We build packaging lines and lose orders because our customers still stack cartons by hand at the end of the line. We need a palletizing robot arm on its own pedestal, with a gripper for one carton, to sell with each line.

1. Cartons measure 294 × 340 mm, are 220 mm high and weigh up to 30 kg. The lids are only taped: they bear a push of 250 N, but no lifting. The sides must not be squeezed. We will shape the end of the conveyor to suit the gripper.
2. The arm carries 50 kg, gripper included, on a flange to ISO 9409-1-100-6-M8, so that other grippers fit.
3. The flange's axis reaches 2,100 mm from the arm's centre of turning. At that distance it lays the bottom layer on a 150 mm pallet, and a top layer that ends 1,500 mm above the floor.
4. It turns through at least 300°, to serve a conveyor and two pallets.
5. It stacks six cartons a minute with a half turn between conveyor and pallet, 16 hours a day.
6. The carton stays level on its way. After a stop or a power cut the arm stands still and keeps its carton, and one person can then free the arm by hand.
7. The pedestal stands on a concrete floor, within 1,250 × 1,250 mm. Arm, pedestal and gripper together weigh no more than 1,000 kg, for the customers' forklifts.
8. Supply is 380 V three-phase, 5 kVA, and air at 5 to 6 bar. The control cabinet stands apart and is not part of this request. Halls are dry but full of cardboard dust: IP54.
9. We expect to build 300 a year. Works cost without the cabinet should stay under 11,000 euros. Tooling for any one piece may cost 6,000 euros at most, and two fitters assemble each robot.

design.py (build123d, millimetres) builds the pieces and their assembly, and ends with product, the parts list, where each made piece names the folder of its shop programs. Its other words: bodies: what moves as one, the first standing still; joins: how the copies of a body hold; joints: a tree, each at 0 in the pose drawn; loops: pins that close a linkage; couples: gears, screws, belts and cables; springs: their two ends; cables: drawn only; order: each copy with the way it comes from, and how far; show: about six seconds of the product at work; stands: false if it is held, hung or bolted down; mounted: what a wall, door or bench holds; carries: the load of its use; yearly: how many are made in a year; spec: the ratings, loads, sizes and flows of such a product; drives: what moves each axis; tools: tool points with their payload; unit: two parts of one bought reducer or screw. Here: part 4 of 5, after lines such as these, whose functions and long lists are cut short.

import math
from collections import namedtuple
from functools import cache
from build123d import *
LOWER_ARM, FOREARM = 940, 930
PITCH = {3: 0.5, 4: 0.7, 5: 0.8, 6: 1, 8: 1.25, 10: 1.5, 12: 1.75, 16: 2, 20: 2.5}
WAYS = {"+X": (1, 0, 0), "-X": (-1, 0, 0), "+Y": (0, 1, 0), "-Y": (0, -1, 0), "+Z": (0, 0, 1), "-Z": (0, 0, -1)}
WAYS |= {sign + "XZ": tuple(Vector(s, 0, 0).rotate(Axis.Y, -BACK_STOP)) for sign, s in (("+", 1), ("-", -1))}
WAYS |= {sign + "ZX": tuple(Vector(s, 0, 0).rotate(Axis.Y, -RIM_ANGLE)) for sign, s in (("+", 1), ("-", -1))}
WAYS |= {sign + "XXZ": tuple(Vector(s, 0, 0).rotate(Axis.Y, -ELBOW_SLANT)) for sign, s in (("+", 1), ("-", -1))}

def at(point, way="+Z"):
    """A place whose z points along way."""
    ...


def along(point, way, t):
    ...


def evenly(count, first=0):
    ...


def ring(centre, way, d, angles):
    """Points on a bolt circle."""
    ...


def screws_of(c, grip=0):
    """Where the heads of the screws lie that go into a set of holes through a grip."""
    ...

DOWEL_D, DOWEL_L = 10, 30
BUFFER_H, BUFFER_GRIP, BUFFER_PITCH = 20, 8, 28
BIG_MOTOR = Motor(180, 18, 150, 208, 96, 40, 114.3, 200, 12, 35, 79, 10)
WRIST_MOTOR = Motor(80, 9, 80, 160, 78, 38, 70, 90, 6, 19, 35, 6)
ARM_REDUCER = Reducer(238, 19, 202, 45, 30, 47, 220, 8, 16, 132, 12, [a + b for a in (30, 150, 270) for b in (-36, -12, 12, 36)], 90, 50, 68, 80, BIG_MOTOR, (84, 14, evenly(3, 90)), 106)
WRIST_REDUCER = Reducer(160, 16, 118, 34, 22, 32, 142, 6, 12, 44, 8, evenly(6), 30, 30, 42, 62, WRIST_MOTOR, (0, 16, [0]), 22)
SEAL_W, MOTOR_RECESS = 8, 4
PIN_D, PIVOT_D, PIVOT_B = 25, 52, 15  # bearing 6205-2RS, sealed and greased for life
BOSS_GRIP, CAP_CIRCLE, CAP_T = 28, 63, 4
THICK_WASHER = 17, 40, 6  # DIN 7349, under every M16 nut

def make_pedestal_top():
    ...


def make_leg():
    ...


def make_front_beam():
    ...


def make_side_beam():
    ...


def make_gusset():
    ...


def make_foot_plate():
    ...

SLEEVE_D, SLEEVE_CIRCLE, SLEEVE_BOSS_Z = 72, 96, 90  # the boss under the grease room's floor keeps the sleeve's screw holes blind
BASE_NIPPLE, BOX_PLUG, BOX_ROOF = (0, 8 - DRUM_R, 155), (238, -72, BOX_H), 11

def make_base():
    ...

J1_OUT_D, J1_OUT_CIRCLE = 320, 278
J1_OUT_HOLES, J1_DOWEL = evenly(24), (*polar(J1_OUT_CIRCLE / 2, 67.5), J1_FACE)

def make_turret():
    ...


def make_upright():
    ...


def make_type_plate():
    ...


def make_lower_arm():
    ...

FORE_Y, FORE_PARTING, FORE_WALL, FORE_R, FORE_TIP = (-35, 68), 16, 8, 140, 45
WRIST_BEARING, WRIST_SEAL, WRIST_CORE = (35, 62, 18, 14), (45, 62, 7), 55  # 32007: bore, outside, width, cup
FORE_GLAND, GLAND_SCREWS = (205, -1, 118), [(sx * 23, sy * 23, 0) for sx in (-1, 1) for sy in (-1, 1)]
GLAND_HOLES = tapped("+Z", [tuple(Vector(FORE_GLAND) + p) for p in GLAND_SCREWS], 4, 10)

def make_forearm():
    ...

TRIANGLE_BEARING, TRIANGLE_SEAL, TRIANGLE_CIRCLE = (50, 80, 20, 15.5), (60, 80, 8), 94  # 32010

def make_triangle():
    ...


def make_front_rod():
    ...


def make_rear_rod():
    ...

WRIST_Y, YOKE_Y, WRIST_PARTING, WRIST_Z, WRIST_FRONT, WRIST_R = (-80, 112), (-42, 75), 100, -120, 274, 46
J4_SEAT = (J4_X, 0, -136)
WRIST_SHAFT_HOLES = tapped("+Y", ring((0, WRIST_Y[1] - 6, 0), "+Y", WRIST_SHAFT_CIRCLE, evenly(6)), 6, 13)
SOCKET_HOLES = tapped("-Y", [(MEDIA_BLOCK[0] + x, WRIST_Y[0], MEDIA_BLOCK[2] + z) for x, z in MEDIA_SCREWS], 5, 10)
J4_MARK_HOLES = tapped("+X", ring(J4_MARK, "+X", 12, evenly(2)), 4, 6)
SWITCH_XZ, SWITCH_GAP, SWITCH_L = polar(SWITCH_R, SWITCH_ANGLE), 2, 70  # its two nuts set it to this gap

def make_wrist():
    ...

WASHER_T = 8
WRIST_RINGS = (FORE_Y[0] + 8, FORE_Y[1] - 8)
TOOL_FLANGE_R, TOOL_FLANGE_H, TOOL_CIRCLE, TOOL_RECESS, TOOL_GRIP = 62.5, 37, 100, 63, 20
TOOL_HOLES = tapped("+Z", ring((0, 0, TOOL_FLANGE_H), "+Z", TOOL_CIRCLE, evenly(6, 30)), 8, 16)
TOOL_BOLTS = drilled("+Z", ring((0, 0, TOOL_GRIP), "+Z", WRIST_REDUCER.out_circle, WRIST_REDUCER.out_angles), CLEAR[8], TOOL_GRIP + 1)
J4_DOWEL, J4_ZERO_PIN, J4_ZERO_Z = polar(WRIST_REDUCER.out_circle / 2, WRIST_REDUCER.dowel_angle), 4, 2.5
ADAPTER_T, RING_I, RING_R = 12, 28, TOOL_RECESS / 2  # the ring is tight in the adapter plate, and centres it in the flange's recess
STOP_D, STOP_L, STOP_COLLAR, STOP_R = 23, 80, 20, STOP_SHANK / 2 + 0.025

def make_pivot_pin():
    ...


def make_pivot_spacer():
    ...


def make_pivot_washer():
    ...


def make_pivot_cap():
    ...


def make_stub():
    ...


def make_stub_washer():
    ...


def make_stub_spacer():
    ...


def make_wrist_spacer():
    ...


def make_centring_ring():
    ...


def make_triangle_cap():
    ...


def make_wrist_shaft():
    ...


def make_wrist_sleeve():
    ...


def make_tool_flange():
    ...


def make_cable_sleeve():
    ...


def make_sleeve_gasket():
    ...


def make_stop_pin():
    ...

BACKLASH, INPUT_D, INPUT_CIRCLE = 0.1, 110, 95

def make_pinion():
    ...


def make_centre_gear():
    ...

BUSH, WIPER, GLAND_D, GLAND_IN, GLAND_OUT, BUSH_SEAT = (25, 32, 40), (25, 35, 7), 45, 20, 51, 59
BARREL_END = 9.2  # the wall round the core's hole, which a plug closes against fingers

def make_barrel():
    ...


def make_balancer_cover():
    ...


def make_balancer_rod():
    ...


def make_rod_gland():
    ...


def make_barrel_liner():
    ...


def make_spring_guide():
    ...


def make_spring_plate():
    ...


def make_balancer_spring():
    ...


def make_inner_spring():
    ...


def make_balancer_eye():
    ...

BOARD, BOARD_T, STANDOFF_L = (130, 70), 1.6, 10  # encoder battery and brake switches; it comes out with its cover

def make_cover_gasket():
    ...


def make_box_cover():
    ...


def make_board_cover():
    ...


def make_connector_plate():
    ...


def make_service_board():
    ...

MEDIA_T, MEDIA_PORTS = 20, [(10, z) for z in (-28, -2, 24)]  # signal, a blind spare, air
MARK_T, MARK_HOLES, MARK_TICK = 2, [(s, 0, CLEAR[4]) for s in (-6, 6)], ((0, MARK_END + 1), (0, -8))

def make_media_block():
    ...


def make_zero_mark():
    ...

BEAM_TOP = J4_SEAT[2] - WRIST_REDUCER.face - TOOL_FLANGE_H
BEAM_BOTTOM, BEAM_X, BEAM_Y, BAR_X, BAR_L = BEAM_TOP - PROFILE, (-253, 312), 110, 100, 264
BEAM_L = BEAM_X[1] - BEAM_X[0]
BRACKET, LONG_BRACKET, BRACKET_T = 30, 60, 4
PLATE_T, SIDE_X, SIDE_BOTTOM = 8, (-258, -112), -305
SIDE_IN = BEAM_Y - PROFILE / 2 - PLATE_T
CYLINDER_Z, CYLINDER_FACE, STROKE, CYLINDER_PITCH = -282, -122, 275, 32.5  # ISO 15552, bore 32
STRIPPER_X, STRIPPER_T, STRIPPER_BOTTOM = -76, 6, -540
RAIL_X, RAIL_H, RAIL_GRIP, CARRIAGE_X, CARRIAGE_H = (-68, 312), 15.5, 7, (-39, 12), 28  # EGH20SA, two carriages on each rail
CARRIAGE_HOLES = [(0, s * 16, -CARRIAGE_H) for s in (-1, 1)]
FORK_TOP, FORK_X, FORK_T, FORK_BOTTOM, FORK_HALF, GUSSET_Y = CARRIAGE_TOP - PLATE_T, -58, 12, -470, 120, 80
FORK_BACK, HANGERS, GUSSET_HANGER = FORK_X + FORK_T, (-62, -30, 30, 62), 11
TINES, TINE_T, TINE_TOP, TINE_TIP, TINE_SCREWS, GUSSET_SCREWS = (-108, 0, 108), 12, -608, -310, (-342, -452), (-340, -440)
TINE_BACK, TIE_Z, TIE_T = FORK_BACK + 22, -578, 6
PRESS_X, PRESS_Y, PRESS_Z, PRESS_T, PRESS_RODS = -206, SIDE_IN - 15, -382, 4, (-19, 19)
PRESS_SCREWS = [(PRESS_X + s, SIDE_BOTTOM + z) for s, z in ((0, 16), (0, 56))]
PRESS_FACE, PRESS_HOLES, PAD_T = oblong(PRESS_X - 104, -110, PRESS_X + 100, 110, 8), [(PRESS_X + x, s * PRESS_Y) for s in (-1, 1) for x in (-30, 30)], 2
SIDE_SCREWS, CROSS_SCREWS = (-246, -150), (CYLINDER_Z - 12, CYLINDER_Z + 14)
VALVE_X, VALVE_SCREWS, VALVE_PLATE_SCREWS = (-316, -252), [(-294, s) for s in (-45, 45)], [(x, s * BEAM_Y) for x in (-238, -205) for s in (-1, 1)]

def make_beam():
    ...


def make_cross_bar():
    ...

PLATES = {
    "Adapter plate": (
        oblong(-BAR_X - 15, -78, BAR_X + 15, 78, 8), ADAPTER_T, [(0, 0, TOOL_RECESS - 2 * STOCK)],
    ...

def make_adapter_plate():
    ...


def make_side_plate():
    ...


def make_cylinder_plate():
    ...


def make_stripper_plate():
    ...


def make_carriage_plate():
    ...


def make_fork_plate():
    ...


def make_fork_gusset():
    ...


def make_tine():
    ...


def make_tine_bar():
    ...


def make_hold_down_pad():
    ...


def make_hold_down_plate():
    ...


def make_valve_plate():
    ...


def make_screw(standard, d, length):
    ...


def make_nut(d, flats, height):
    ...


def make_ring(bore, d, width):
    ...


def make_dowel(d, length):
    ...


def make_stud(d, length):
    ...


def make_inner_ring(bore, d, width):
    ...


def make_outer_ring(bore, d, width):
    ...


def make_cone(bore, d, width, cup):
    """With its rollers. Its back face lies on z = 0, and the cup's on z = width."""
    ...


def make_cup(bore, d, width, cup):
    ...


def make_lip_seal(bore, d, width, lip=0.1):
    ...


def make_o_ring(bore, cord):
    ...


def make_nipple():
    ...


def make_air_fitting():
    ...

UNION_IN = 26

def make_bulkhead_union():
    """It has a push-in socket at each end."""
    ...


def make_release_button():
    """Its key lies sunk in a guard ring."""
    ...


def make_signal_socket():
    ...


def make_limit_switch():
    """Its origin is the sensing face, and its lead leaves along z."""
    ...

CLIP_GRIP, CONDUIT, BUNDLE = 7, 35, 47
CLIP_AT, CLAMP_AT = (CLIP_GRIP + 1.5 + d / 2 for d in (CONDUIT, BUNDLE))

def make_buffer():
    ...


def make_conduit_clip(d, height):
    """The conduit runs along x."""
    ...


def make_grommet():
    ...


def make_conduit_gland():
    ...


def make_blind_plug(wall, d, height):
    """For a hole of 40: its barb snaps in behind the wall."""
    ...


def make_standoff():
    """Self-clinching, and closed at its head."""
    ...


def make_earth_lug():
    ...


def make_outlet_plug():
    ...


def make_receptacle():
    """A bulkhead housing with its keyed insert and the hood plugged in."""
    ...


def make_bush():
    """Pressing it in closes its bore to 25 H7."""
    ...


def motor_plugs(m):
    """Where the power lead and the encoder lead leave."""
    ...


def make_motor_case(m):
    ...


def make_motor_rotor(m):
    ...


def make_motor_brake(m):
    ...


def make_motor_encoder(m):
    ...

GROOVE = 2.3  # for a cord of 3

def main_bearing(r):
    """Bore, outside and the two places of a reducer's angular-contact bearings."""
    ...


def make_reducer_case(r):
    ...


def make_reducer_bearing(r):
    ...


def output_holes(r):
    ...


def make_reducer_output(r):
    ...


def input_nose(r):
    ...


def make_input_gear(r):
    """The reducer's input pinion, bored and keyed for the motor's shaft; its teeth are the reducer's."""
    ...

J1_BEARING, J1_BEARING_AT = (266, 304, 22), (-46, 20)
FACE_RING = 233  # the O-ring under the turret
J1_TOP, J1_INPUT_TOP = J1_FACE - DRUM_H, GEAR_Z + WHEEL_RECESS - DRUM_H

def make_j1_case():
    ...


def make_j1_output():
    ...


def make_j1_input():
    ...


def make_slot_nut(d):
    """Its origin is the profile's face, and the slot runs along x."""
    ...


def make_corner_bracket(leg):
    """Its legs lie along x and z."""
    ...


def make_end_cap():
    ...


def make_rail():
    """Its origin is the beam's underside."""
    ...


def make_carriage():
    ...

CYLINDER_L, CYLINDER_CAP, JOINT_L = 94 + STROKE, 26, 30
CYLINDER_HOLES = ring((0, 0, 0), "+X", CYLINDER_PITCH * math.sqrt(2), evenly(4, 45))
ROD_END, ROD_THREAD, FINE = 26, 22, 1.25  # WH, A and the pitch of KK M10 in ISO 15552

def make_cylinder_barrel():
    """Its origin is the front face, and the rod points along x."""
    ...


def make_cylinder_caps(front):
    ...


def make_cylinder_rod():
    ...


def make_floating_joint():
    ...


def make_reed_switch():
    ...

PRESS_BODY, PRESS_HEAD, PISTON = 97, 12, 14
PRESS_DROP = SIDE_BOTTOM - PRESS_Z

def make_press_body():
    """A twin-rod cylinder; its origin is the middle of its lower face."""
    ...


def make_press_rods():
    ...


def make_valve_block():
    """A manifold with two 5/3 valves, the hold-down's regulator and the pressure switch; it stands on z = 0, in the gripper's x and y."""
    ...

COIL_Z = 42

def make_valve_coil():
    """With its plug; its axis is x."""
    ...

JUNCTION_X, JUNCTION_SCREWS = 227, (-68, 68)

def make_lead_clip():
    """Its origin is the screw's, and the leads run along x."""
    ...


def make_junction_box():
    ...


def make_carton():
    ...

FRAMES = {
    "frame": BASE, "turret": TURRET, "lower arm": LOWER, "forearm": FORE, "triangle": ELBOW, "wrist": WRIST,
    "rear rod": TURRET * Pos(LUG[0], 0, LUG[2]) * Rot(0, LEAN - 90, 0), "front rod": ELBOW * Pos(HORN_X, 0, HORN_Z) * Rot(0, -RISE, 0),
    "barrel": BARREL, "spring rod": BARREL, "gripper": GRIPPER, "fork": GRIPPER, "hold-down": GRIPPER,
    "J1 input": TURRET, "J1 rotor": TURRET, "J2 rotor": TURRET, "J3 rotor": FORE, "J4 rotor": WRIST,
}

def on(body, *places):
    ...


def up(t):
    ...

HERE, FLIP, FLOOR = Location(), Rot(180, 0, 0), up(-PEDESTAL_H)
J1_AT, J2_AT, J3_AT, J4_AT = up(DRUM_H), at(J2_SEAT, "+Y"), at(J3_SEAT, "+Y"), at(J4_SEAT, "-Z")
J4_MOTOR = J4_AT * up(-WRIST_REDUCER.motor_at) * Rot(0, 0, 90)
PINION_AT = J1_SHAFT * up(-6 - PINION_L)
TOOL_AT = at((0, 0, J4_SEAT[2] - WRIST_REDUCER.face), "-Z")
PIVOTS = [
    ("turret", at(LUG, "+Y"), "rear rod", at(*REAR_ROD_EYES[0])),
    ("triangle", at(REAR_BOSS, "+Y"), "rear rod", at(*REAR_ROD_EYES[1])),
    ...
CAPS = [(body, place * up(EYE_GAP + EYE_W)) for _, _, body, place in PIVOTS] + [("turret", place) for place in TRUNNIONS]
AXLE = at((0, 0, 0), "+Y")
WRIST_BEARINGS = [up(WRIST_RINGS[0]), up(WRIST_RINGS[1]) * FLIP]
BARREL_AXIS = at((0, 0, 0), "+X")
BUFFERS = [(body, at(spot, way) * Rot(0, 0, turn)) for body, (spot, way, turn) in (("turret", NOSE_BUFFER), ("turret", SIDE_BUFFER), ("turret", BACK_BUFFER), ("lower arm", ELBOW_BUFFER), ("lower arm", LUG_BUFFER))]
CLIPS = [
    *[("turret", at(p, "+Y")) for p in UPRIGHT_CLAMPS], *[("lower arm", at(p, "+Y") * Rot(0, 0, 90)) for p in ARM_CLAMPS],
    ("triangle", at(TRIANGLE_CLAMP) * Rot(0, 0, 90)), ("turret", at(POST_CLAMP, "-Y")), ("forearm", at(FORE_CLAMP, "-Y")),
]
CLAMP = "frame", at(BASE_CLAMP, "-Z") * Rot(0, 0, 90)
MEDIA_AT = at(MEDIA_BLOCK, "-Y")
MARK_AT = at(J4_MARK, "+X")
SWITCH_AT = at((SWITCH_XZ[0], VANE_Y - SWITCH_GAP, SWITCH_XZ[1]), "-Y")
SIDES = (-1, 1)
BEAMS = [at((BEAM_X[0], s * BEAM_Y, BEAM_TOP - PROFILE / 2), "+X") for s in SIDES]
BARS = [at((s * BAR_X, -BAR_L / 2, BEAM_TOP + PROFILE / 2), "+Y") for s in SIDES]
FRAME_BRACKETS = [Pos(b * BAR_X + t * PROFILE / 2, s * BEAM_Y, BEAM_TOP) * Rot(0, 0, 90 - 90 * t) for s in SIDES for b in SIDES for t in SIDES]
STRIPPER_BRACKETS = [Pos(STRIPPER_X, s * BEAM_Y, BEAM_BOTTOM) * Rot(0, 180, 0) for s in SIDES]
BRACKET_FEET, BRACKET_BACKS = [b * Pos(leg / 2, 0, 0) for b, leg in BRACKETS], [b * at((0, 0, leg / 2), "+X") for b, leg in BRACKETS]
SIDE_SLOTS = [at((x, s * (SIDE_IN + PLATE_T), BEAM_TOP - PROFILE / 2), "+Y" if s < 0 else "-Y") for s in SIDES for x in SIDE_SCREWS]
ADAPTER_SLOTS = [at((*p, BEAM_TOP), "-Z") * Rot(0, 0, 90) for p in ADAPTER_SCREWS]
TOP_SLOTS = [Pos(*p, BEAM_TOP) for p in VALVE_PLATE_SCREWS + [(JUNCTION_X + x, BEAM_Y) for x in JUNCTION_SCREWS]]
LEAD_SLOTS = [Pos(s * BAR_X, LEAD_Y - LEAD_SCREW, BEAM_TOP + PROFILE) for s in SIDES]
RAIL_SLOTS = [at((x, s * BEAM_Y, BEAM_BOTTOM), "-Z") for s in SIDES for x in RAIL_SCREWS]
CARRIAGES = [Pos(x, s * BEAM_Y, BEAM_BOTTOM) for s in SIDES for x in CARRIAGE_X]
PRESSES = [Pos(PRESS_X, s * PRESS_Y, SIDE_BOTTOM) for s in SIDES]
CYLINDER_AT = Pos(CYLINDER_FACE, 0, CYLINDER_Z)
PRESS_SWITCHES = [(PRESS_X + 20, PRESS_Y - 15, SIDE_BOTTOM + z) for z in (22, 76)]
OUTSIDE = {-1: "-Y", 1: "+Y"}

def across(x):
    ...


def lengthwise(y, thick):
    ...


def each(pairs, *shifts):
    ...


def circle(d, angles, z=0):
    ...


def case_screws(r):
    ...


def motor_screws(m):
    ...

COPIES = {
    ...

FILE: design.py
    "Pivot screw": each([p[:2] for p in PIVOTS], up(0.1 - BOSS_GRIP - WASHER_T) * FLIP) + on("J1 rotor", PINION_AT * up(0.1 - WASHER_T) * FLIP),
    "Pivot cap": each(CAPS),
    "Cap screw": each(CAPS, *circle(CAP_CIRCLE, evenly(3, 90), CAP_T - 0.1)),
    "Wrist": on("wrist"),
    "Wrist bearing cone": on("wrist", *[AXLE * p for p in WRIST_BEARINGS]),
    "Wrist bearing cup": on("forearm", *[Pos(FOREARM, 0, 0) * AXLE * p for p in WRIST_BEARINGS]),
    "Wrist spacer": on("wrist", AXLE * up(WRIST_RINGS[0] + WRIST_BEARING[2])),
    "Wrist seal": on("forearm", at((FOREARM, FORE_Y[0], 0), "+Y"), at((FOREARM, FORE_Y[1], 0), "-Y")),
    "Wrist shaft": on("wrist", AXLE),
    "Wrist shaft screw": on("wrist", *screws_of(WRIST_SHAFT_HOLES, 7.9)),
    "Wrist sleeve": on("wrist", AXLE),
    "Wrist end screw": on("wrist", at((0, WRIST_Y[0] + 0.1, 0), "-Y")),
    "J4 reducer case": on("wrist", J4_AT),
    "J4 main bearing": on("wrist", *[J4_AT * up(z) for z in main_bearing(WRIST_REDUCER)[3]]),
    "J4 reducer output": on("gripper", at((0, 0, J4_SEAT[2]), "-Z")),
    "J4 input gear": on("J4 rotor", J4_AT * Rot(0, 0, 90)),
    "J4 gear screw": on("J4 rotor", J4_AT * up(input_nose(WRIST_REDUCER) - 2)),
    "J4 O-ring": on("wrist", J4_AT * up(-6)),
    "Flange O-ring": on("gripper", TOOL_AT * up(-GROOVE / 2)),
    "J4 seal": on("wrist", J4_AT * up(MOTOR_RECESS + 2 - WRIST_REDUCER.motor_at)),
    "J4 case screw": each([("wrist", J4_AT)], *case_screws(WRIST_REDUCER)),
    "J4 motor case": on("wrist", J4_MOTOR),
    "J4 motor brake": on("wrist", J4_MOTOR),
    "J4 motor encoder": on("wrist", J4_MOTOR),
    "J4 motor rotor": on("J4 rotor", J4_MOTOR),
    "J4 motor screw": each([("wrist", J4_MOTOR)], *motor_screws(WRIST_MOTOR)),
    "Media block": on("wrist", MEDIA_AT),
    "Media screw": on("wrist", *screws_of(SOCKET_HOLES, MEDIA_T)),
    "Signal socket": on("wrist", MEDIA_AT * Pos(*MEDIA_PORTS[0], MEDIA_T)),
    "Limit switch": on("wrist", SWITCH_AT),
    "Switch nut": on("wrist", *[at((SWITCH_XZ[0], y, SWITCH_XZ[1]), way) for y, way in ((WRIST_Y[0], "-Y"), (YOKE_Y[0], "+Y"))]),
    "Zero mark": on("wrist", MARK_AT),
    "Mark screw": on("wrist", *screws_of(J4_MARK_HOLES, MARK_T)),
    "Buffer": each(BUFFERS),
    "Buffer screw": each(BUFFERS, *circle(BUFFER_PITCH, evenly(2), BUFFER_GRIP)),
    "Conduit clip": each(CLIPS),
    "Clip screw": each([*CLIPS, CLAMP], up(CLIP_GRIP - 0.1)),
    "Conduit gland": on("forearm", Pos(FORE_GLAND)),
    "Gland screw": on("forearm", *screws_of(GLAND_HOLES, 4)),
    "Tool flange": on("gripper", TOOL_AT),
    "Flange screw": on("gripper", *[TOOL_AT * p for p in screws_of(TOOL_BOLTS)]),
    "Tool dowel": on("gripper", Pos(TOOL_CIRCLE / 2, 0, BEAM_TOP - 10)),
    "Flange dowel": on("gripper", TOOL_AT * Pos(*J4_DOWEL, -8)),
    "Centring ring": on("gripper", up(BEAM_TOP - ADAPTER_T)),
    "Adapter plate": on("gripper", up(BEAM_TOP - ADAPTER_T)),
    "Tool screw": on("gripper", *[TOOL_AT * p for p in screws_of(TOOL_HOLES, ADAPTER_T)]),
    "Beam": on("gripper", *BEAMS),
    "Cross bar": on("gripper", *BARS),
    "End cap": on("gripper", *[b * end for bars, n in ((BEAMS, BEAM_L), (BARS, BAR_L)) for b in bars for end in (FLIP, up(n))]),
    "Corner bracket": on("gripper", *FRAME_BRACKETS),
    "Stripper bracket": on("gripper", *STRIPPER_BRACKETS),
    "Bracket screw": on("gripper", *[p * up(BRACKET_T) for p in BRACKET_FEET + BRACKET_BACKS]),
    "Beam nut": on("gripper", *BRACKET_FEET, *SIDE_SLOTS, *TOP_SLOTS),
    "Bar nut": on("gripper", *BRACKET_BACKS[: len(FRAME_BRACKETS)], *ADAPTER_SLOTS, *[p * Rot(0, 0, 90) for p in LEAD_SLOTS]),
    "Rail nut": on("gripper", *RAIL_SLOTS),
    "Adapter screw": on("gripper", *[p * up(ADAPTER_T) for p in ADAPTER_SLOTS]),
    "Rail": on("gripper", *[Pos(0, s * BEAM_Y, BEAM_BOTTOM) for s in SIDES]),
    "Rail screw": on("gripper", *[p * up(RAIL_GRIP) for p in RAIL_SLOTS]),
    "Side plate": on("gripper", *[lengthwise(s * (SIDE_IN + PLATE_T / 2), PLATE_T) for s in SIDES]),
    "Side screw": on("gripper", *[p * up(PLATE_T) for p in SIDE_SLOTS]),
    "Cylinder plate": on("gripper", across(CYLINDER_FACE)),
    "Cross screw": on("gripper", *[at((x, s * (SIDE_IN + PLATE_T), z), OUTSIDE[s]) for s in SIDES for x, z in [(CYLINDER_FACE + 5, z) for z in CROSS_SCREWS] + PRESS_SCREWS]),
    "Cylinder barrel": on("gripper", CYLINDER_AT),
    "Cylinder head": on("gripper", CYLINDER_AT),
    "Cylinder foot": on("gripper", CYLINDER_AT),
    "Cylinder rod": on("fork", CYLINDER_AT * BARREL_AXIS),
    "Cylinder screw": on("gripper", *[CYLINDER_AT * at(p, "+X") * up(10) for p in CYLINDER_HOLES]),
    "Reed switch": on("gripper", *[CYLINDER_AT * Pos(x, 0, -19) for x in (-48, 48 - CYLINDER_L)]),
    "Stripper plate": on("gripper", across(STRIPPER_X)),
    "Press body": on("gripper", *PRESSES),
    "Press rods": on("hold-down", *PRESSES),
    "Press switch": on("gripper", *[at(p, "+Y") * Rot(0, 0, 90) for p in PRESS_SWITCHES]),
    "Hold-down plate": on("hold-down", up(PRESS_Z - PRESS_T)),
    "Hold-down pad": on("hold-down", up(PRESS_Z - PRESS_T - PAD_T)),
    "Hold-down screw": on("hold-down", *[up(PRESS_Z - PRESS_T) * p for p in screws_of(PLATES["Hold-down plate"][3][0], -0.1)]),
    "Carriage": on("fork", *CARRIAGES),
    "Carriage plate": on("fork", up(FORK_TOP)),
    "Carriage screw": on("fork", *[c * at(p, "-Z") * up(PLATE_T) for c in CARRIAGES for p in CARRIAGE_HOLES]),
    "Fork plate": on("fork", across(FORK_X)),
    "Fork gusset": on("fork", *[lengthwise(s * GUSSET_Y, FORK_T) for s in SIDES]),
    "Fork screw": on("fork", *[at((FORK_X, s * GUSSET_Y, z), "-X") for s in SIDES for z in GUSSET_SCREWS], *[up(FORK_TOP) * p for p in screws_of(PLATES["Carriage plate"][3][1])]),
    "Tine": on("fork", *[lengthwise(y, TINE_T) for y in TINES]),
    "Tine screw": on("fork", *[at((FORK_X, y, z), "-X") for y in TINES for z in TINE_SCREWS]),
    "Tine bar": on("fork", across(TINE_BACK)),
    "Tine bar screw": on("fork", *[at((TINE_BACK + TIE_T, y, TIE_Z), "+X") for y in TINES]),
    "Rod nut": on("fork", at((FORK_X - JOINT_L - 5, 0, CYLINDER_Z), "+X")),
    "Floating joint": on("fork", at((FORK_X - JOINT_L, 0, CYLINDER_Z), "+X")),
    "Joint nut": on("fork", at((FORK_BACK, 0, CYLINDER_Z), "+X")),
    "Valve plate": on("gripper", up(BEAM_TOP)),
    "Valve block": on("gripper", up(BEAM_TOP + BRACKET_T)),
    # The outer coils are turned so that their plugs lie flat, and pass under the raised forearm.
    "Valve coil": on("gripper", *[Pos(x, s * 17, BEAM_TOP + BRACKET_T + COIL_Z) * Rot(-s * tilt, 0, turn) for x, turn, tilt in zip(VALVE_X, (180, 0), (90, 0)) for s in SIDES]),
    "Valve screw": on("gripper", *[Pos(*p, BEAM_TOP + BRACKET_T + 6) for p in VALVE_SCREWS]),
    "Junction box": on("gripper", Pos(JUNCTION_X, BEAM_Y, BEAM_TOP)),
    "Lead clip": on("gripper", *LEAD_SLOTS),
    "Top screw": on("gripper", *[p * up(BRACKET_T) for p in TOP_SLOTS + LEAD_SLOTS]),
    "Carton": on("gripper", Pos(STRIPPER_X, 0, TINE_TOP)),
}

ORANGE, GREY, STEEL, BLACK, ALLOY = "#e87414 paint", "#b9c2c6 paint", "blackened steel", "black plastic", "aluminium"
# Screws: standard, thread, length, finish. Those that show on the arm are painted with it.
# All are set with thread locker; caps, motor flanges, nipples, outlet plugs and the base's foot get a film of sealant
SCREWS = {
    "Base bolt": ("ISO4762", 16, 75, STEEL), "Cover screw": ("ISO7380", 5, 12, ORANGE), "Board screw": ("ISO4762", 3, 6, STEEL),
    "Receptacle screw": ("ISO4762", 4, 8, STEEL), "Sleeve screw": ("ISO10642", 6, 18, STEEL), "J1 case screw": ("ISO4762", 12, 55, ORANGE),
    "Gear screw": ("ISO4762", 6, 25, STEEL), "Turret bolt": ("ISO4762", 12, 65, ORANGE), "Motor screw": ("ISO4762", 12, 35, STEEL),
    "Input gear screw": ("ISO4762", 10, 50, STEEL), "Arm case screw": ("ISO4762", 8, 35, ORANGE), "Arm bolt": ("ISO4762", 12, 35, ORANGE),
    "Upright bolt": ("ISO4762", 12, 40, ORANGE), "Balancer screw": ("ISO10642", 8, 35, ORANGE), "Spring plate screw": ("ISO4762", 16, 30, STEEL),
    "Stub screw": ("ISO4762", 8, 25, ORANGE), "Stub end screw": ("ISO10642", 12, 30, STEEL), "Triangle cap screw": ("ISO10642", 5, 16, ORANGE),
    "Pivot screw": ("ISO10642", 10, 25, ORANGE), "Cap screw": ("ISO10642", 4, 12, ORANGE), "Wrist shaft screw": ("ISO10642", 6, 18, ORANGE),
    "Wrist end screw": ("ISO10642", 12, 55, ORANGE), "J4 gear screw": ("ISO4762", 5, 35, STEEL), "J4 case screw": ("ISO4762", 6, 28, ORANGE),
    "J4 motor screw": ("ISO4762", 6, 18, STEEL), "Media screw": ("ISO4762", 5, 28, STEEL), "Mark screw": ("ISO7380", 4, 6, STEEL),
    "Buffer screw": ("ISO4762", 6, 18, STEEL), "Clip screw": ("ISO10642", 8, 18, STEEL), "Flange screw": ("ISO4762", 8, 35, STEEL),
    "Tool screw": ("ISO4762", 8, 25, STEEL), "Bracket screw": ("ISO7380", 6, 12, "zinc steel"), "Adapter screw": ("ISO4762", 6, 20, STEEL),
    "Rail screw": ("ISO4762", 5, 14, STEEL), "Side screw": ("ISO4762", 6, 16, STEEL), "Cross screw": ("ISO4762", 5, 18, STEEL),
    "Cylinder screw": ("ISO4762", 6, 22, STEEL), "Hold-down screw": ("ISO10642", 5, 12, STEEL), "Carriage screw": ("ISO4762", 5, 14, STEEL),
    "Fork screw": ("ISO4762", 6, 25, STEEL), "Tine screw": ("ISO4762", 6, 25, STEEL), "Tine bar screw": ("ISO4762", 6, 16, STEEL), "Valve screw": ("ISO4762", 4, 10, STEEL),
    "Top screw": ("ISO7380", 6, 12, STEEL), "Gland screw": ("ISO7380", 4, 12, STEEL), "Earth screw": ("ISO7380", 6, 10, "zinc steel"),
    "Type plate screw": ("ISO7380", 3, 6, "zinc steel"),
}


def placed(name, piece=None):
    piece = make_screw(*SCREWS[name][:3]) if piece is None else piece
    return [place * piece for _, place in COPIES[name]]


if __name__ == "__main__":
    assembly = Compound(
        children=[
            *placed("Foot plate", make_foot_plate()),  # Foot plate
            *placed("Leg", make_leg()),  # Leg
            *placed("Front beam", make_front_beam()),  # Front beam
            *placed("Side beam", make_side_beam()),  # Side beam
            *placed("Gusset", make_gusset()),  # Gusset
            *placed("Pedestal top", make_pedestal_top()),  # Pedestal top
            *placed("Anchor stud", make_stud(16, 52)),  # Anchor stud
            *placed("Anchor washer", make_ring(*THICK_WASHER)),  # Anchor washer
            *placed("Anchor nut", make_nut(16, 24, 14.8)),  # Anchor nut
            *placed("Base", make_base()),  # Base
            *placed("Base dowel", make_dowel(DOWEL_D, DOWEL_L)),  # Base dowel
            *placed("Harness clamp", make_conduit_clip(BUNDLE, CLAMP_AT)),  # Harness clamp
            *placed("Base bolt"),  # Base bolt
            *placed("Base washer", make_ring(*THICK_WASHER)),  # Base washer
            *placed("Base nut", make_nut(16, 24, 14.8)),  # Base nut
            *placed("Cover gasket", make_cover_gasket()),  # Cover gasket
            *placed("Box cover", make_box_cover()),  # Box cover
            *placed("Board cover", make_board_cover()),  # Board cover
            *placed("Connector plate", make_connector_plate()),  # Connector plate
            *placed("Cover screw"),  # Cover screw
            *placed("Blind plug", make_blind_plug(BOX_ROOF, 68, 7)),  # Blind plug
            *placed("Board standoff", make_standoff()),  # Board standoff
            *placed("Service board", make_service_board()),  # Service board
            *placed("Board screw"),  # Board screw
            *placed("Power receptacle", make_receptacle()),  # Power receptacle
            *placed("Signal receptacle", make_receptacle()),  # Signal receptacle
            *placed("Earth lug", make_earth_lug()),  # Earth lug
            *placed("Earth washer", make_ring(6.4, 11, 0.7)),  # Earth washer
            *placed("Earth screw"),  # Earth screw
            *placed("Receptacle screw"),  # Receptacle screw
            *placed("Release button", make_release_button()),  # Release button
            *placed("Air inlet", make_bulkhead_union()),  # Air inlet
            *placed("Inlet nut", make_nut(16, 19, 4)),  # Inlet nut
            *placed("Button nut", make_nut(16, 19, 4)),  # Button nut
            *placed("Air fitting", make_air_fitting()),  # Air fitting
            *placed("Grease nipple", make_nipple()),  # Grease nipple
            *placed("Outlet plug", make_outlet_plug()),  # Outlet plug
            *placed("Sleeve gasket", make_sleeve_gasket()),  # Sleeve gasket
            *placed("Cable sleeve", make_cable_sleeve()),  # Cable sleeve
            *placed("Sleeve screw"),  # Sleeve screw
            *placed("J1 reducer case", make_j1_case()),  # J1 reducer case
            *placed("J1 main bearing", make_ring(J1_BEARING[0] + 0.04, *J1_BEARING[1:])),  # J1 main bearing
            *placed("J1 reducer output", make_j1_output()),  # J1 reducer output
            *placed("J1 reducer input", make_j1_input()),  # J1 reducer input
            *placed("J1 O-ring", make_o_ring(325, 3)),  # J1 O-ring
            *placed("J1 case screw"),  # J1 case screw
            *placed("Centre gear", make_centre_gear()),  # Centre gear
            *placed("Gear screw"),  # Gear screw
            *placed("Turret O-ring", make_o_ring(FACE_RING, 3)),  # Turret O-ring
            *placed("Turret", make_turret()),  # Turret
            *placed("Sleeve seal", make_lip_seal(SLEEVE_D, 90, 10)),  # Sleeve seal
            *placed("Stop pin", make_stop_pin()),  # Stop pin
            *placed("Stop sleeve", make_ring(STOP_D - 1, 40, 54)),  # Stop sleeve
            *placed("Turret dowel", make_dowel(DOWEL_D, DOWEL_L)),  # Turret dowel
            *placed("Harness grommet", make_grommet()),  # Harness grommet
            *placed("Turret bolt"),  # Turret bolt
            *placed("Motor case", make_motor_case(BIG_MOTOR)),  # Motor case
            *placed("Motor brake", make_motor_brake(BIG_MOTOR)),  # Motor brake
            *placed("Motor encoder", make_motor_encoder(BIG_MOTOR)),  # Motor encoder
            *placed("Motor rotor", make_motor_rotor(BIG_MOTOR)),  # Motor rotor
            *placed("Motor screw"),  # Motor screw
            *placed("Pinion", make_pinion()),  # Pinion
            *placed("Arm reducer case", make_reducer_case(ARM_REDUCER)),  # Arm reducer case
            *placed("Arm main bearing", make_reducer_bearing(ARM_REDUCER)),  # Arm main bearing
            *placed("Arm reducer output", make_reducer_output(ARM_REDUCER)),  # Arm reducer output
            *placed("Arm input gear", make_input_gear(ARM_REDUCER)),  # Arm input gear
            *placed("Input gear screw"),  # Input gear screw
            *placed("Arm O-ring", make_o_ring(197, 3)),  # Arm O-ring
            *placed("Hub O-ring", make_o_ring(ARM_REDUCER.face_ring, 3)),  # Hub O-ring
            *placed("Motor seal", make_lip_seal(ARM_REDUCER.sleeve, ARM_REDUCER.seal, SEAL_W)),  # Motor seal
            *placed("Arm case screw"),  # Arm case screw
            *placed("Arm bolt"),  # Arm bolt
            *placed("Arm dowel", make_dowel(DOWEL_D, DOWEL_L)),  # Arm dowel
            *placed("Upright", make_upright()),  # Upright
            *placed("Upright dowel", make_dowel(DOWEL_D, DOWEL_L)),  # Upright dowel
            *placed("Upright bolt"),  # Upright bolt
            *placed("Type plate", make_type_plate()),  # Type plate
            *placed("Type plate screw"),  # Type plate screw
            *placed("Barrel", make_barrel()),  # Barrel
            *placed("Balancer cover", make_balancer_cover()),  # Balancer cover
            *placed("Rod gland", make_rod_gland()),  # Rod gland
            *placed("Rod bush", make_bush()),  # Rod bush

            *placed("Rod wiper", make_lip_seal(*WIPER, 0.4)),  # Rod wiper
            *placed("Balancer screw"),  # Balancer screw
            *placed("Barrel liner", make_barrel_liner()),  # Barrel liner
            *placed("Balancer spring", make_balancer_spring()),  # Balancer spring
            *placed("Inner spring", make_inner_spring()),  # Inner spring
            *placed("Barrel plug", make_blind_plug(BARREL_END, 48, 2)),  # Barrel plug
            *placed("Balancer rod", make_balancer_rod()),  # Balancer rod
            *placed("Spring plate", make_spring_plate()),  # Spring plate
            *placed("Spring guide", make_spring_guide()),  # Spring guide
            *placed("Spring plate screw"),  # Spring plate screw
            *placed("Eye stud", make_stud(16, 45)),  # Eye stud
            *placed("Balancer eye", make_balancer_eye()),  # Balancer eye
            *placed("Lower arm", make_lower_arm()),  # Lower arm
            *placed("Forearm", make_forearm()),  # Forearm
            *placed("Stub", make_stub()),  # Stub
            *placed("Stub screw"),  # Stub screw
            *placed("Triangle", make_triangle()),  # Triangle
            *placed("Triangle seal", make_lip_seal(*TRIANGLE_SEAL)),  # Triangle seal
            *placed("Triangle bearing cone", make_cone(*TRIANGLE_BEARING)),  # Triangle bearing cone
            *placed("Triangle bearing cup", make_cup(*TRIANGLE_BEARING)),  # Triangle bearing cup
            *placed("Stub spacer", make_stub_spacer()),  # Stub spacer
            *placed("Stub washer", make_stub_washer()),  # Stub washer
            *placed("Stub end screw"),  # Stub end screw
            *placed("Triangle cap", make_triangle_cap()),  # Triangle cap
            *placed("Triangle cap screw"),  # Triangle cap screw
            *placed("Rear rod", make_rear_rod()),  # Rear rod
            *placed("Front rod", make_front_rod()),  # Front rod
            *placed("Pivot pin", make_pivot_pin()),  # Pivot pin
            *placed("Pivot spacer", make_pivot_spacer()),  # Pivot spacer
            *placed("Pivot inner ring", make_inner_ring(PIN_D, PIVOT_D, PIVOT_B)),  # Pivot inner ring
            *placed("Pivot outer ring", make_outer_ring(PIN_D, PIVOT_D, PIVOT_B)),  # Pivot outer ring
            *placed("Pivot washer", make_pivot_washer()),  # Pivot washer
            *placed("Pivot screw"),  # Pivot screw
            *placed("Pivot cap", make_pivot_cap()),  # Pivot cap
            *placed("Cap screw"),  # Cap screw
            *placed("Wrist", make_wrist()),  # Wrist
            *placed("Wrist bearing cone", make_cone(*WRIST_BEARING)),  # Wrist bearing cone
            *placed("Wrist bearing cup", make_cup(*WRIST_BEARING)),  # Wrist bearing cup
            *placed("Wrist spacer", make_wrist_spacer()),  # Wrist spacer
            *placed("Wrist seal", make_lip_seal(*WRIST_SEAL)),  # Wrist seal
            *placed("Wrist shaft", make_wrist_shaft()),  # Wrist shaft
            *placed("Wrist shaft screw"),  # Wrist shaft screw
            *placed("Wrist sleeve", make_wrist_sleeve()),  # Wrist sleeve
            *placed("Wrist end screw"),  # Wrist end screw
            *placed("J4 reducer case", make_reducer_case(WRIST_REDUCER)),  # J4 reducer case
            *placed("J4 main bearing", make_reducer_bearing(WRIST_REDUCER)),  # J4 main bearing
            *placed("J4 reducer output", make_reducer_output(WRIST_REDUCER)),  # J4 reducer output
            *placed("J4 input gear", make_input_gear(WRIST_REDUCER)),  # J4 input gear
            *placed("J4 gear screw"),  # J4 gear screw
            *placed("J4 O-ring", make_o_ring(113, 3)),  # J4 O-ring
            *placed("Flange O-ring", make_o_ring(WRIST_REDUCER.face_ring, 3)),  # Flange O-ring
            *placed("J4 seal", make_lip_seal(WRIST_REDUCER.sleeve, WRIST_REDUCER.seal, SEAL_W)),  # J4 seal
            *placed("J4 case screw"),  # J4 case screw
            *placed("J4 motor case", make_motor_case(WRIST_MOTOR)),  # J4 motor case
            *placed("J4 motor brake", make_motor_brake(WRIST_MOTOR)),  # J4 motor brake
            *placed("J4 motor encoder", make_motor_encoder(WRIST_MOTOR)),  # J4 motor encoder
            *placed("J4 motor rotor", make_motor_rotor(WRIST_MOTOR)),  # J4 motor rotor
            *placed("J4 motor screw"),  # J4 motor screw
            *placed("Media block", make_media_block()),  # Media block
            *placed("Media screw"),  # Media screw
            *placed("Signal socket", make_signal_socket()),  # Signal socket
            *placed("Limit switch", make_limit_switch()),  # Limit switch
            *placed("Switch nut", make_nut(12, 17, 4)),  # Switch nut
            *placed("Zero mark", make_zero_mark()),  # Zero mark
            *placed("Mark screw"),  # Mark screw
            *placed("Buffer", make_buffer()),  # Buffer
            *placed("Buffer screw"),  # Buffer screw
            *placed("Conduit clip", make_conduit_clip(CONDUIT, CLIP_AT)),  # Conduit clip
            *placed("Clip screw"),  # Clip screw
            *placed("Conduit gland", make_conduit_gland()),  # Conduit gland
            *placed("Gland screw"),  # Gland screw
            *placed("Tool flange", make_tool_flange()),  # Tool flange
            *placed("Flange screw"),  # Flange screw
            *placed("Tool dowel", make_dowel(8, 20)),  # Tool dowel
            *placed("Flange dowel", make_dowel(6, 16)),  # Flange dowel
            *placed("Centring ring", make_centring_ring()),  # Centring ring
            *placed("Adapter plate", make_adapter_plate()),  # Adapter plate
            *placed("Tool screw"),  # Tool screw
            *placed("Beam", make_beam()),  # Beam
            *placed("Cross bar", make_cross_bar()),  # Cross bar
            *placed("End cap", make_end_cap()),  # End cap
            *placed("Corner bracket", make_corner_bracket(BRACKET)),  # Corner bracket
            *placed("Stripper bracket", make_corner_bracket(LONG_BRACKET)),  # Stripper bracket
            *placed("Bracket screw"),  # Bracket screw
            *placed("Beam nut", make_slot_nut(6)),  # Beam nut
            *placed("Bar nut", make_slot_nut(6)),  # Bar nut
            *placed("Rail nut", make_slot_nut(5)),  # Rail nut
            *placed("Adapter screw"),  # Adapter screw
            *placed("Rail", make_rail()),  # Rail
            *placed("Rail screw"),  # Rail screw
            *placed("Side plate", make_side_plate()),  # Side plate
            *placed("Side screw"),  # Side screw
            *placed("Cylinder plate", make_cylinder_plate()),  # Cylinder plate
            *placed("Cross screw"),  # Cross screw
            *placed("Cylinder barrel", make_cylinder_barrel()),  # Cylinder barrel
            *placed("Cylinder head", make_cylinder_caps(True)),  # Cylinder head
            *placed("Cylinder foot", make_cylinder_caps(False)),  # Cylinder foot
            *placed("Cylinder rod", make_cylinder_rod()),  # Cylinder rod
            *placed("Cylinder screw"),  # Cylinder screw
            *placed("Reed switch", make_reed_switch()),  # Reed switch
            *placed("Stripper plate", make_stripper_plate()),  # Stripper plate
            *placed("Press body", make_press_body()),  # Press body
            *placed("Press rods", make_press_rods()),  # Press rods
            *placed("Press switch", make_reed_switch()),  # Press switch
            *placed("Hold-down plate", make_hold_down_plate()),  # Hold-down plate
            *placed("Hold-down pad", make_hold_down_pad()),  # Hold-down pad
            *placed("Hold-down screw"),  # Hold-down screw
            *placed("Carriage", make_carriage()),  # Carriage
            *placed("Carriage plate", make_carriage_plate()),  # Carriage plate
            *placed("Carriage screw"),  # Carriage screw
            *placed("Fork plate", make_fork_plate()),  # Fork plate
            *placed("Fork gusset", make_fork_gusset()),  # Fork gusset
            *placed("Fork screw"),  # Fork screw
            *placed("Tine", make_tine()),  # Tine
            *placed("Tine screw"),  # Tine screw
            *placed("Tine bar", make_tine_bar()),  # Tine bar
            *placed("Tine bar screw"),  # Tine bar screw
            *placed("Rod nut", make_nut(10, 16, 5)),  # Rod nut
            *placed("Floating joint", make_floating_joint()),  # Floating joint
            *placed("Joint nut", make_nut(10, 16, 8.4)),  # Joint nut
            *placed("Valve plate", make_valve_plate()),  # Valve plate
            *placed("Valve block", make_valve_block()),  # Valve block
            *placed("Valve coil", make_valve_coil()),  # Valve coil
            *placed("Valve screw"),  # Valve screw
            *placed("Junction box", make_junction_box()),  # Junction box
            *placed("Lead clip", make_lead_clip()),  # Lead clip
            *placed("Top screw"),  # Top screw
            *placed("Carton", make_carton()),  # Carton
        ]
    )


# ---------------------------------------------------------------- the product
def names(name, *numbers):
    return [f"{name}-{k}" for k in numbers or range(1, len(COPIES[name]) + 1)]


def span(first, count):
    return range(first, first + count)


def point(body, p):
    return [round(v, 3) for v in (FRAMES[body] * Pos(*p)).position]


def heading(body, way):
    way = Vector(WAYS.get(way, way) if isinstance(way, str) else way).normalized()
    return [round(v, 6) for v in (FRAMES[body] * Pos(way)).position - FRAMES[body].position]


def made(material, finish):
    return {"material": material, "finish": finish}


def bought(name, finish, grams=None, threads=(), **more):
    return {"bought": name, "finish": finish, **({"grams": grams} if grams else {}), **({"threads": list(threads)} if threads else {}), **more}


def thread(d, start, way, length, male=False, pitch=None):
    return {"male": male, "d": d, "pitch": pitch or PITCH[d], "from": list(start), "to": list(along(start, way, length))}


def put(name, way=None, travel=60, which=()):
    """One step: the copies come along a heading, or along the first one's own z."""
    place = COPIES[name][which[0] - 1 if which else 0][1]
    return {"put": names(name, *which), "from": way or [round(v, 6) for v in place.z_axis.direction], "travel": travel}


def together(copies, way, travel):
    return {"put": copies, "from": way, "travel": travel}


def group(name, steps, way, travel):
    return [{"group": name, "steps": steps}, together(["@" + name], way, travel)]


def hinge(name, parent, child, origin, way="+Y", **more):
    return {"name": name, "type": "hinge", "on": parent, "moves": child, "at": point(parent, origin), "axis": heading(parent, way), **more}


def run(d, finish, *stations):
    return {"d": d, "finish": finish, "through": [[body, point(body, p), heading(body, way)] for body, p, way in stations]}


def plug(body, place, m, k):
    """The end of a lead in a motor's power plug (0) or encoder plug (1)."""
    return body, tuple((place * Pos(motor_plugs(m)[k])).position), tuple(place.position - (place * Pos(WAYS["+X" if k else "+Z"])).position)


UP, DOWN, LEFT, RIGHT = [0, 0, 1], [0, 0, -1], heading("turret", "+Y"), heading("turret", "-Y")
ALONG, BACK, OUT = heading("gripper", "+X"), heading("gripper", "-X"), heading("barrel", "+X")
J1_UNIT = "hollow cycloidal reducer, 30:1, 1960 Nm"
ARM_UNIT = "cycloidal reducer, 121:1 at J2 and 101:1 at J3, 1600 Nm"
J4_UNIT = "cycloidal reducer, 57:1, 410 Nm"
MOTOR = "AC servo motor 380 V 2.9 kW, 18.6 Nm at 1500 rpm, 3000 rpm at most, flange 180, with shaft oil seal, 24 V brake, absolute encoder and thermal protector"
J4_MOTOR_UNIT = "AC servo motor 380 V 750 W, 2.4 Nm, 3000 rpm, flange 80, with 24 V brake, absolute encoder and thermal protector"
CYLINDER, PRESS = "air cylinder ISO 15552, 32 x 275, with two reed switches 24 V", "twin-rod air cylinder 20 x 60, with reed switches 24 V"
GUIDE = "linear guide EGH20SA, 380 long, with two carriages"
VALVES = "manifold with two 5/3 closed-centre double-solenoid valves, 24 V 3 W, a sandwich regulator, an inlet check valve and a pressure switch"

MADE = {
    "Foot plate": made("mild steel S235", GREY), "Leg": made("mild steel S235", GREY), "Front beam": made("mild steel S235", GREY),
    "Side beam": made("mild steel S235", GREY), "Gusset": made("mild steel S235", GREY), "Pedestal top": made("mild steel S235", GREY),
    "Base": made("cast iron", ORANGE), "Turret": made("ductile iron", ORANGE), "Upright": made("cast iron", ORANGE), "Lower arm": made("ductile iron", ORANGE),
    "Forearm": made("aluminium A356", ORANGE), "Wrist": made("aluminium A356", ORANGE), "Triangle": made("ductile iron", ORANGE),
    "Front rod": made("ductile iron", ORANGE), "Rear rod": made("ductile iron", ORANGE), "Barrel": made("ductile iron", ORANGE), "Balancer eye": made("ductile iron", ORANGE),
    "Box cover": made("mild steel S235", ORANGE), "Board cover": made("mild steel S235", ORANGE), "Connector plate": made("mild steel S235", ORANGE),
    "Cover gasket": made("rubber NBR", "black rubber"), "Service board": made("FR4", "green plastic"), "Cable sleeve": made("steel C45", STEEL), "Stop pin": made("alloy steel 42CrMo4", ORANGE),
    "Centre gear": made("case-hardening steel 16MnCr5", "steel"), "Pinion": made("case-hardening steel 16MnCr5", "steel"),
    "Balancer cover": made("mild steel S235", ORANGE), "Balancer rod": made("hardened shaft steel", "chrome"), "Spring plate": made("steel C45", STEEL),
    "Balancer spring": made("spring steel", STEEL), "Stub": made("alloy steel 42CrMo4", ORANGE), "Stub washer": made("steel C45", STEEL),
    "Triangle cap": made("steel C45", ORANGE), "Pivot pin": made("alloy steel 42CrMo4", STEEL), "Pivot spacer": made("steel C45", STEEL),
    "Pivot washer": made("steel C45", ORANGE), "Pivot cap": made("steel C45", ORANGE), "Wrist shaft": made("alloy steel 42CrMo4", ORANGE),
    "Wrist sleeve": made("alloy steel 42CrMo4", ORANGE), "Tool flange": made("steel C45", STEEL), "Media block": made("aluminium 6061-T6", ALLOY),
    "Zero mark": made("stainless steel 304", "stainless steel"), "Beam": made("aluminium 6063-T6", ALLOY), "Cross bar": made("aluminium 6063-T6", ALLOY),
    **{name: made("aluminium 6061-T6", ALLOY) for name in PLATES},
    "Tine": made("structural steel S355", "zinc steel"), "Hold-down pad": made("rubber NBR", "black rubber"), "Centring ring": made("steel C45", STEEL),
    "Inner spring": made("spring steel", STEEL), "Sleeve gasket": made("rubber NBR", "black rubber"), "Rod gland": made("steel C45", ORANGE),
    "Barrel liner": made("acetal (POM)", "white plastic"), "Spring guide": made("acetal (POM)", "white plastic"),
    "Stub spacer": made("steel C45", "steel"), "Wrist spacer": made("steel C45", "steel"), "Type plate": made("stainless steel 304", "stainless steel"),
}
BOUGHT = {
    "Anchor stud": bought("ROD M16x52", "zinc steel"),  # what stands above the floor; 125 more are bonded into it
    **{name: bought("thick washer DIN 7349 M16, 17x40x6", "zinc steel", 48) for name in ("Anchor washer", "Base washer")},
    "Anchor nut": bought("ISO4032 M16", "zinc steel"), "Base nut": bought("ISO4032 M16", STEEL),
    "Joint nut": bought("ISO4032 M10x1.25", STEEL), "Rod nut": bought("ISO4035 M10x1.25", "zinc steel"), "Eye stud": bought("ROD M16x45", STEEL),
    "Board standoff": bought("blind self-clinching standoff M3x10", "zinc steel", 1, [thread(3, (0, 0, STANDOFF_L), "-Z", 6.5)]),
    "Outlet plug": bought("ISO4026 M6x6", ORANGE), "Earth lug": bought("ring terminal M6, 2.5 mm2", "nickel", 2, material="copper"),
    "Earth washer": bought("toothed lock washer DIN 6797 M6", "zinc steel", 0.3),
    **{name: bought(f"ISO2338 {DOWEL_D}x{DOWEL_L}", "steel") for name in ("Base dowel", "Turret dowel", "Upright dowel", "Arm dowel")},
    "Tool dowel": bought("ISO2338 8x20", "steel"), "Flange dowel": bought("ISO2338 6x16", "steel"),
    "Blind plug": bought("blind plug 40, wide head", BLACK, 20, material="TPE"), "Barrel plug": bought("blind plug 40, flat head", ORANGE, 7, material="TPE"),
    "Power receptacle": bought("modular heavy-duty connector 10B with hood, 12 poles and earth, 690 V 40 A", "grey paint", 340),
    "Signal receptacle": bought("modular heavy-duty connector 10B with hood, 6 poles of 16 A and 50 poles of 4 A, 50 V", "grey paint", 340),
    "Air fitting": bought("push-in air fitting M10, 8 mm tube", "nickel", 22, [thread(10, (0, 0, 0), "-Z", 7, True)]),
    "Air inlet": bought("push-in bulkhead union M16x1, 8 mm tube", "nickel", 38, [thread(16, (0, 0, 0), "-Z", UNION_IN - 4, True, 1)]),
    "Release button": bought("guarded push button M16x1, IP65, 24 V 2 A", "nickel", 18, [thread(16, (0, 0, 0), "-Z", 16, True, 1)]),
    **{name: bought("panel nut M16x1", "nickel", 4, [thread(16, (0, 0, 0), "+Z", 4, False, 1)]) for name in ("Inlet nut", "Button nut")},
    "Limit switch": bought("inductive safety switch M12x1, 4 mm on all metals, two channels, 24 V", "nickel", 45, [thread(12, (0, 0, 2), "+Z", SWITCH_L - 6, True, 1)]),
    "Switch nut": bought("sensor nut M12x1", "nickel", 4, [thread(12, (0, 0, 0), "+Z", 4, False, 1)]),
    "Signal socket": bought("sensor socket, 12 poles, 24 V, with its plug", "nickel", 35, [thread(10, (0, 0, 0), "-Z", 7, True)]),
    "Grease nipple": bought("grease nipple DIN 71412 M6", ORANGE, 4, [thread(6, (0, 0, 0), "-Z", 5.5, True)]),
    "J1 reducer case": bought(J1_UNIT, ORANGE, 22000), "J1 main bearing": bought(J1_UNIT, "steel", 2400),
    "J1 reducer output": bought(J1_UNIT, ORANGE, 25000, [thread(12, p, "-Z", 21) for p in ring((0, 0, J1_TOP), "+Z", J1_OUT_CIRCLE, J1_OUT_HOLES)]),
    "J1 reducer input": bought(J1_UNIT, "steel", 4500, [thread(6, p, "-Z", 15) for p in ring((0, 0, J1_INPUT_TOP), "+Z", INPUT_CIRCLE, evenly(8))]),
    "Arm reducer case": bought(ARM_UNIT, ORANGE, 7600), "Arm main bearing": bought(ARM_UNIT, "steel", 900), "Arm input gear": bought(ARM_UNIT, "steel", 700),
    "Arm reducer output": bought(ARM_UNIT, ORANGE, 12000, [thread(12, p, "-Z", 23) for p in output_holes(ARM_REDUCER)]),
    "J4 reducer case": bought(J4_UNIT, ORANGE, 2400), "J4 main bearing": bought(J4_UNIT, "steel", 200), "J4 input gear": bought(J4_UNIT, "steel", 120),
    "J4 reducer output": bought(J4_UNIT, STEEL, 3300, [thread(8, p, "-Z", 16) for p in output_holes(WRIST_REDUCER)]),
    "Motor case": bought(MOTOR, "black paint", 11000), "Motor brake": bought(MOTOR, "steel", 2200), "Motor encoder": bought(MOTOR, BLACK, 200),
    "Motor rotor": bought(MOTOR, "steel", 4600, [thread(10, (0, 0, BIG_MOTOR.reach), "-Z", 26)]),
    "J4 motor case": bought(J4_MOTOR_UNIT, "black paint", 2200), "J4 motor brake": bought(J4_MOTOR_UNIT, "steel", 500), "J4 motor encoder": bought(J4_MOTOR_UNIT, BLACK, 120),
    "J4 motor rotor": bought(J4_MOTOR_UNIT, "steel", 900, [thread(5, (0, 0, WRIST_MOTOR.reach), "-Z", 15)]),
    "J1 O-ring": bought("ORING 325x3", "black rubber"), "Arm O-ring": bought("ORING 197x3", "black rubber"), "J4 O-ring": bought("ORING 113x3", "black rubber"),
    "Hub O-ring": bought(f"ORING {ARM_REDUCER.face_ring}x3", "black rubber"), "Flange O-ring": bought(f"ORING {WRIST_REDUCER.face_ring}x3", "black rubber"),
    "Turret O-ring": bought(f"ORING {FACE_RING}x3", "black rubber"), "Triangle seal": bought("radial shaft seal 60x80x8", "black rubber", 28, material="rubber NBR"),
    "Sleeve seal": bought("radial shaft seal 72x90x10", "black rubber", 40, material="rubber NBR"), "Motor seal": bought("radial shaft seal 50x68x8", "black rubber", 22, material="rubber NBR"),
    "J4 seal": bought("radial shaft seal 30x42x8", "black rubber", 9, material="rubber NBR"), "Wrist seal": bought("radial shaft seal 45x62x7", "black rubber", 17, material="rubber NBR"),
    "Pivot inner ring": bought("BEARING 6205", "steel"), "Pivot outer ring": bought("BEARING 6205", "steel"),
    "Triangle bearing cone": bought("tapered roller bearing 32010, 50x80x20", "steel", 250), "Triangle bearing cup": bought("tapered roller bearing 32010, 50x80x20", "steel", 120),
    "Wrist bearing cone": bought("tapered roller bearing 32007, 35x62x18", "steel", 150), "Wrist bearing cup": bought("tapered roller bearing 32007, 35x62x18", "steel", 75),
    "Rod bush": bought("oil-filled bronze bush 25x32x40", "bronze", 85, material="sintered bronze"), "Rod wiper": bought("rod wiper seal 25x35x7", "black rubber", 8, material="rubber NBR"),
    "Stop sleeve": bought("polyurethane sleeve 22x40x54", "#e87414 plastic", 56, material="TPU"),
    "Harness grommet": bought("split multi-hole grommet 84, IP54, with strain relief", "black rubber", 90, material="rubber EPDM"), "Harness clamp": bought("cable clamp 48", BLACK, 26, material="PA6"),
    "Buffer": bought("polyurethane buffer 50x32x20", "#e4dcc4 plastic", 35, material="TPU"),
    "Conduit clip": bought("conduit clip NW36", BLACK, 18, material="PA6"), "Conduit gland": bought("flanged conduit gland NW36", BLACK, 40, material="PA6"),
    "End cap": bought("profile end cap 30x30", BLACK, 3, material="PA6"), "Corner bracket": bought("corner bracket 30x30", ALLOY, 22), "Stripper bracket": bought("corner bracket 60x60", ALLOY, 62),
    "Beam nut": bought("spring-ball T-slot nut, slot 8, M6", "zinc steel", 7, [thread(6, (0, 0, -0.6), "-Z", 6.8)]),
    "Bar nut": bought("spring-ball T-slot nut, slot 8, M6", "zinc steel", 7, [thread(6, (0, 0, -0.6), "-Z", 6.8)]),
    "Rail nut": bought("spring-ball T-slot nut, slot 8, M5", "zinc steel", 7, [thread(5, (0, 0, -0.6), "-Z", 6.8)]),
    "Rail": bought(GUIDE, "steel", 790), "Carriage": bought(GUIDE, "steel", 150, [thread(5, p, "+Z", 7) for p in CARRIAGE_HOLES]),
    "Cylinder barrel": bought(CYLINDER, ALLOY, 520), "Cylinder foot": bought(CYLINDER, "black paint", 130),
    "Cylinder head": bought(CYLINDER, "black paint", 150, [thread(6, p, "-X", 16) for p in CYLINDER_HOLES]),
    "Cylinder rod": bought(CYLINDER, "chrome", 380, [thread(10, (0, 0, ROD_END), "+Z", ROD_THREAD, True, FINE)]),
    "Floating joint": bought("floating joint M10x1.25", STEEL, 80, [thread(10, (0, 0, 0), "+Z", 17, False, FINE), thread(10, (0, 0, JOINT_L), "+Z", 24, True, FINE)]),
    "Reed switch": bought(CYLINDER, BLACK, 8), "Press switch": bought(PRESS, BLACK, 8),
    "Press body": bought(PRESS, ALLOY, 430, [thread(5, (0, -15, z - SIDE_BOTTOM), "+Y", 30) for _, z in PRESS_SCREWS]),
    "Press rods": bought(PRESS, "chrome", 260, [thread(5, (x, 0, -PRESS_DROP), "+Z", PRESS_HEAD) for x in (-30, 30)]),
    "Valve block": bought(VALVES, ALLOY, 520), "Valve coil": bought(VALVES, BLACK, 60),
    "Lead clip": bought("cable clip 14", BLACK, 3, material="PA6"),
    "Junction box": bought("sensor junction box 24 V", "light grey plastic", 150, material="PC"),
    "Carton": bought("filled carton 294 x 340 x 220", "#a87858 paint", 6000, material="card", prop=True),
    **{name: bought(f"{standard} M{d}x{length}", finish) for name, (standard, d, length, finish) in SCREWS.items()},
}


def bearing(k, way):
    return together(names("Pivot inner ring", k) + names("Pivot outer ring", k), way, 80)


def eye_steps(k):
    """The spacer and two bearings go into an eye."""
    way = put("Pivot pin", which=[k])["from"]
    return [put("Pivot spacer", way, 70, [k]), bearing(2 * k - 1, way), bearing(2 * k, way)]


def cap_steps(k):
    return [put("Pivot cap", travel=30, which=[k]), put("Cap screw", travel=20, which=span(3 * k - 2, 3))]


def pin_steps(k):
    return [put("Pivot pin", travel=90, which=[k]), put("Pivot washer", travel=20, which=[k]), put("Pivot screw", travel=35, which=[k]), *cap_steps(k)]


def motor_parts(k):
    return [f"Motor {part}-{k}" for part in ("case", "rotor", "brake", "encoder")]


def taper_bearing(name, k, way):
    return together(names(name + " bearing cone", k) + names(name + " bearing cup", k), way, 50)


def buffer_steps(k):
    return [put("Buffer", travel=25, which=[k]), put("Buffer screw", travel=25, which=span(2 * k - 1, 2))]


def arm_reducer_steps(k):
    unit = [f"Arm reducer case-{k}", f"Arm reducer output-{k}", *names("Arm main bearing", 2 * k - 1, 2 * k)]
    return [
        put("Motor seal", RIGHT, 30, [k]),
        *group(f"J{k + 1} reducer", [together(unit, LEFT, 10), {"put": names("Arm O-ring", k), "in_place": "opened"}], LEFT, 80),
        put("Arm case screw", which=span(16 * k - 15, 16)), put("Hub O-ring", travel=20, which=[k]), put("Arm dowel", LEFT, 30, [k]),
    ]


def arm_motor_steps(k):
    steps = [together(motor_parts(k + 1), RIGHT, 10), put("Arm input gear", travel=90, which=[k]), put("Input gear screw", which=[k])]
    return [*group(f"J{k + 1} motor", steps, RIGHT, 140), put("Motor screw", travel=45, which=span(4 * k + 1, 4))]


PEDESTAL_STEPS = [
    put("Foot plate"), put("Leg"), put("Front beam", UP, 140), put("Side beam", UP, 140), put("Pedestal top"),
    *[put("Gusset", list((COPIES["Gusset"][k - 1][1] * Pos(1, 1, 0)).position - COPIES["Gusset"][k - 1][1].position), 40, [k]) for k in span(1, 8)],
    put("Anchor stud"), put("Anchor washer"), put("Anchor nut"),
]
BASE_STEPS = [
    put("Base dowel", travel=30), *group("base", [put("Base"), put("Harness clamp", travel=90), put("Clip screw", travel=90, which=[len(CLIPS) + 1])], UP, 60),
    put("Base bolt", travel=80), put("Base washer", travel=35), put("Base nut", travel=35), put("Sleeve gasket", travel=90), put("Cable sleeve", travel=90), put("Sleeve screw", travel=90),
    *group("J1 reducer", [together(["J1 reducer case-1", "J1 reducer output-1", "J1 reducer input-1", *names("J1 main bearing")], UP, 10), put("Turret dowel", travel=30), {"put": ["J1 O-ring-1"], "in_place": "opened"}], UP, 260),
    put("J1 case screw", travel=70), put("Centre gear", travel=80), put("Gear screw"), put("Turret O-ring", travel=140),
    *group("turret", [put("Turret"), put("Sleeve seal", DOWN, 130), put("Stop pin"), put("Stop sleeve", travel=70), put("Grease nipple", which=[2]), put("Outlet plug", travel=20, which=[1])], UP, 150),
    put("Turret bolt", travel=90), put("Harness grommet", travel=40),
    *group("J1 motor", [together(motor_parts(1), UP, 10), put("Pinion", DOWN, 90), put("Pivot washer", which=[6]), put("Pivot screw", which=[6])], UP, 110),
    put("Motor screw", travel=45, which=span(1, 4)),
]
# The spring pack is closed in a press. Let go, its eye rests on the gland, and a jack in the barrel's rear hole pushes it out to its pin.
BALANCER_STEPS = [
    put("Barrel"), put("Barrel liner", OUT, 560),
    *group("spring pack", [
        put("Balancer rod"), put("Spring plate", [-v for v in OUT], 30), put("Spring plate screw"), put("Spring guide", OUT, 580), put("Inner spring", OUT, 580), put("Balancer spring", OUT, 580),
        *group("guide", [put("Rod gland"), put("Rod bush", travel=70), put("Rod wiper", travel=20), put("Balancer cover", OUT, 60)], OUT, 100), put("Eye stud"),
        *group("eye", [put("Balancer eye"), *eye_steps(5)], OUT, 40),
    ], OUT, 560),
    put("Balancer screw", travel=45),
]
WRIST_STEPS = [
    put("Wrist"), put("J4 seal", UP, 100),
    *group("J4 reducer", [together(["J4 reducer case-1", "J4 reducer output-1", *names("J4 main bearing")], DOWN, 10), {"put": ["J4 O-ring-1"], "in_place": "opened"}], DOWN, 50),
    put("J4 case screw"),
    *group("J4 motor", [together([f"J4 motor {part}-1" for part in ("case", "rotor", "brake", "encoder")], UP, 10), put("J4 input gear"), put("J4 gear screw")], UP, 160),
    put("J4 motor screw", travel=30), put("Media block"), put("Media screw"), put("Air fitting", which=[1, 2]), put("Air fitting", travel=20, which=[3]), put("Signal socket"),
    put("Outlet plug", travel=20, which=[4]), put("Limit switch", RIGHT, 80), put("Switch nut", which=[1]), put("Switch nut", travel=40, which=[2]), put("Flange O-ring", travel=20), put("Flange dowel", DOWN, 20),
    *group("flange", [put("Tool flange"), put("Grease nipple", which=[4])], DOWN, 60), put("Flange screw"), put("Zero mark"), put("Mark screw"),
]
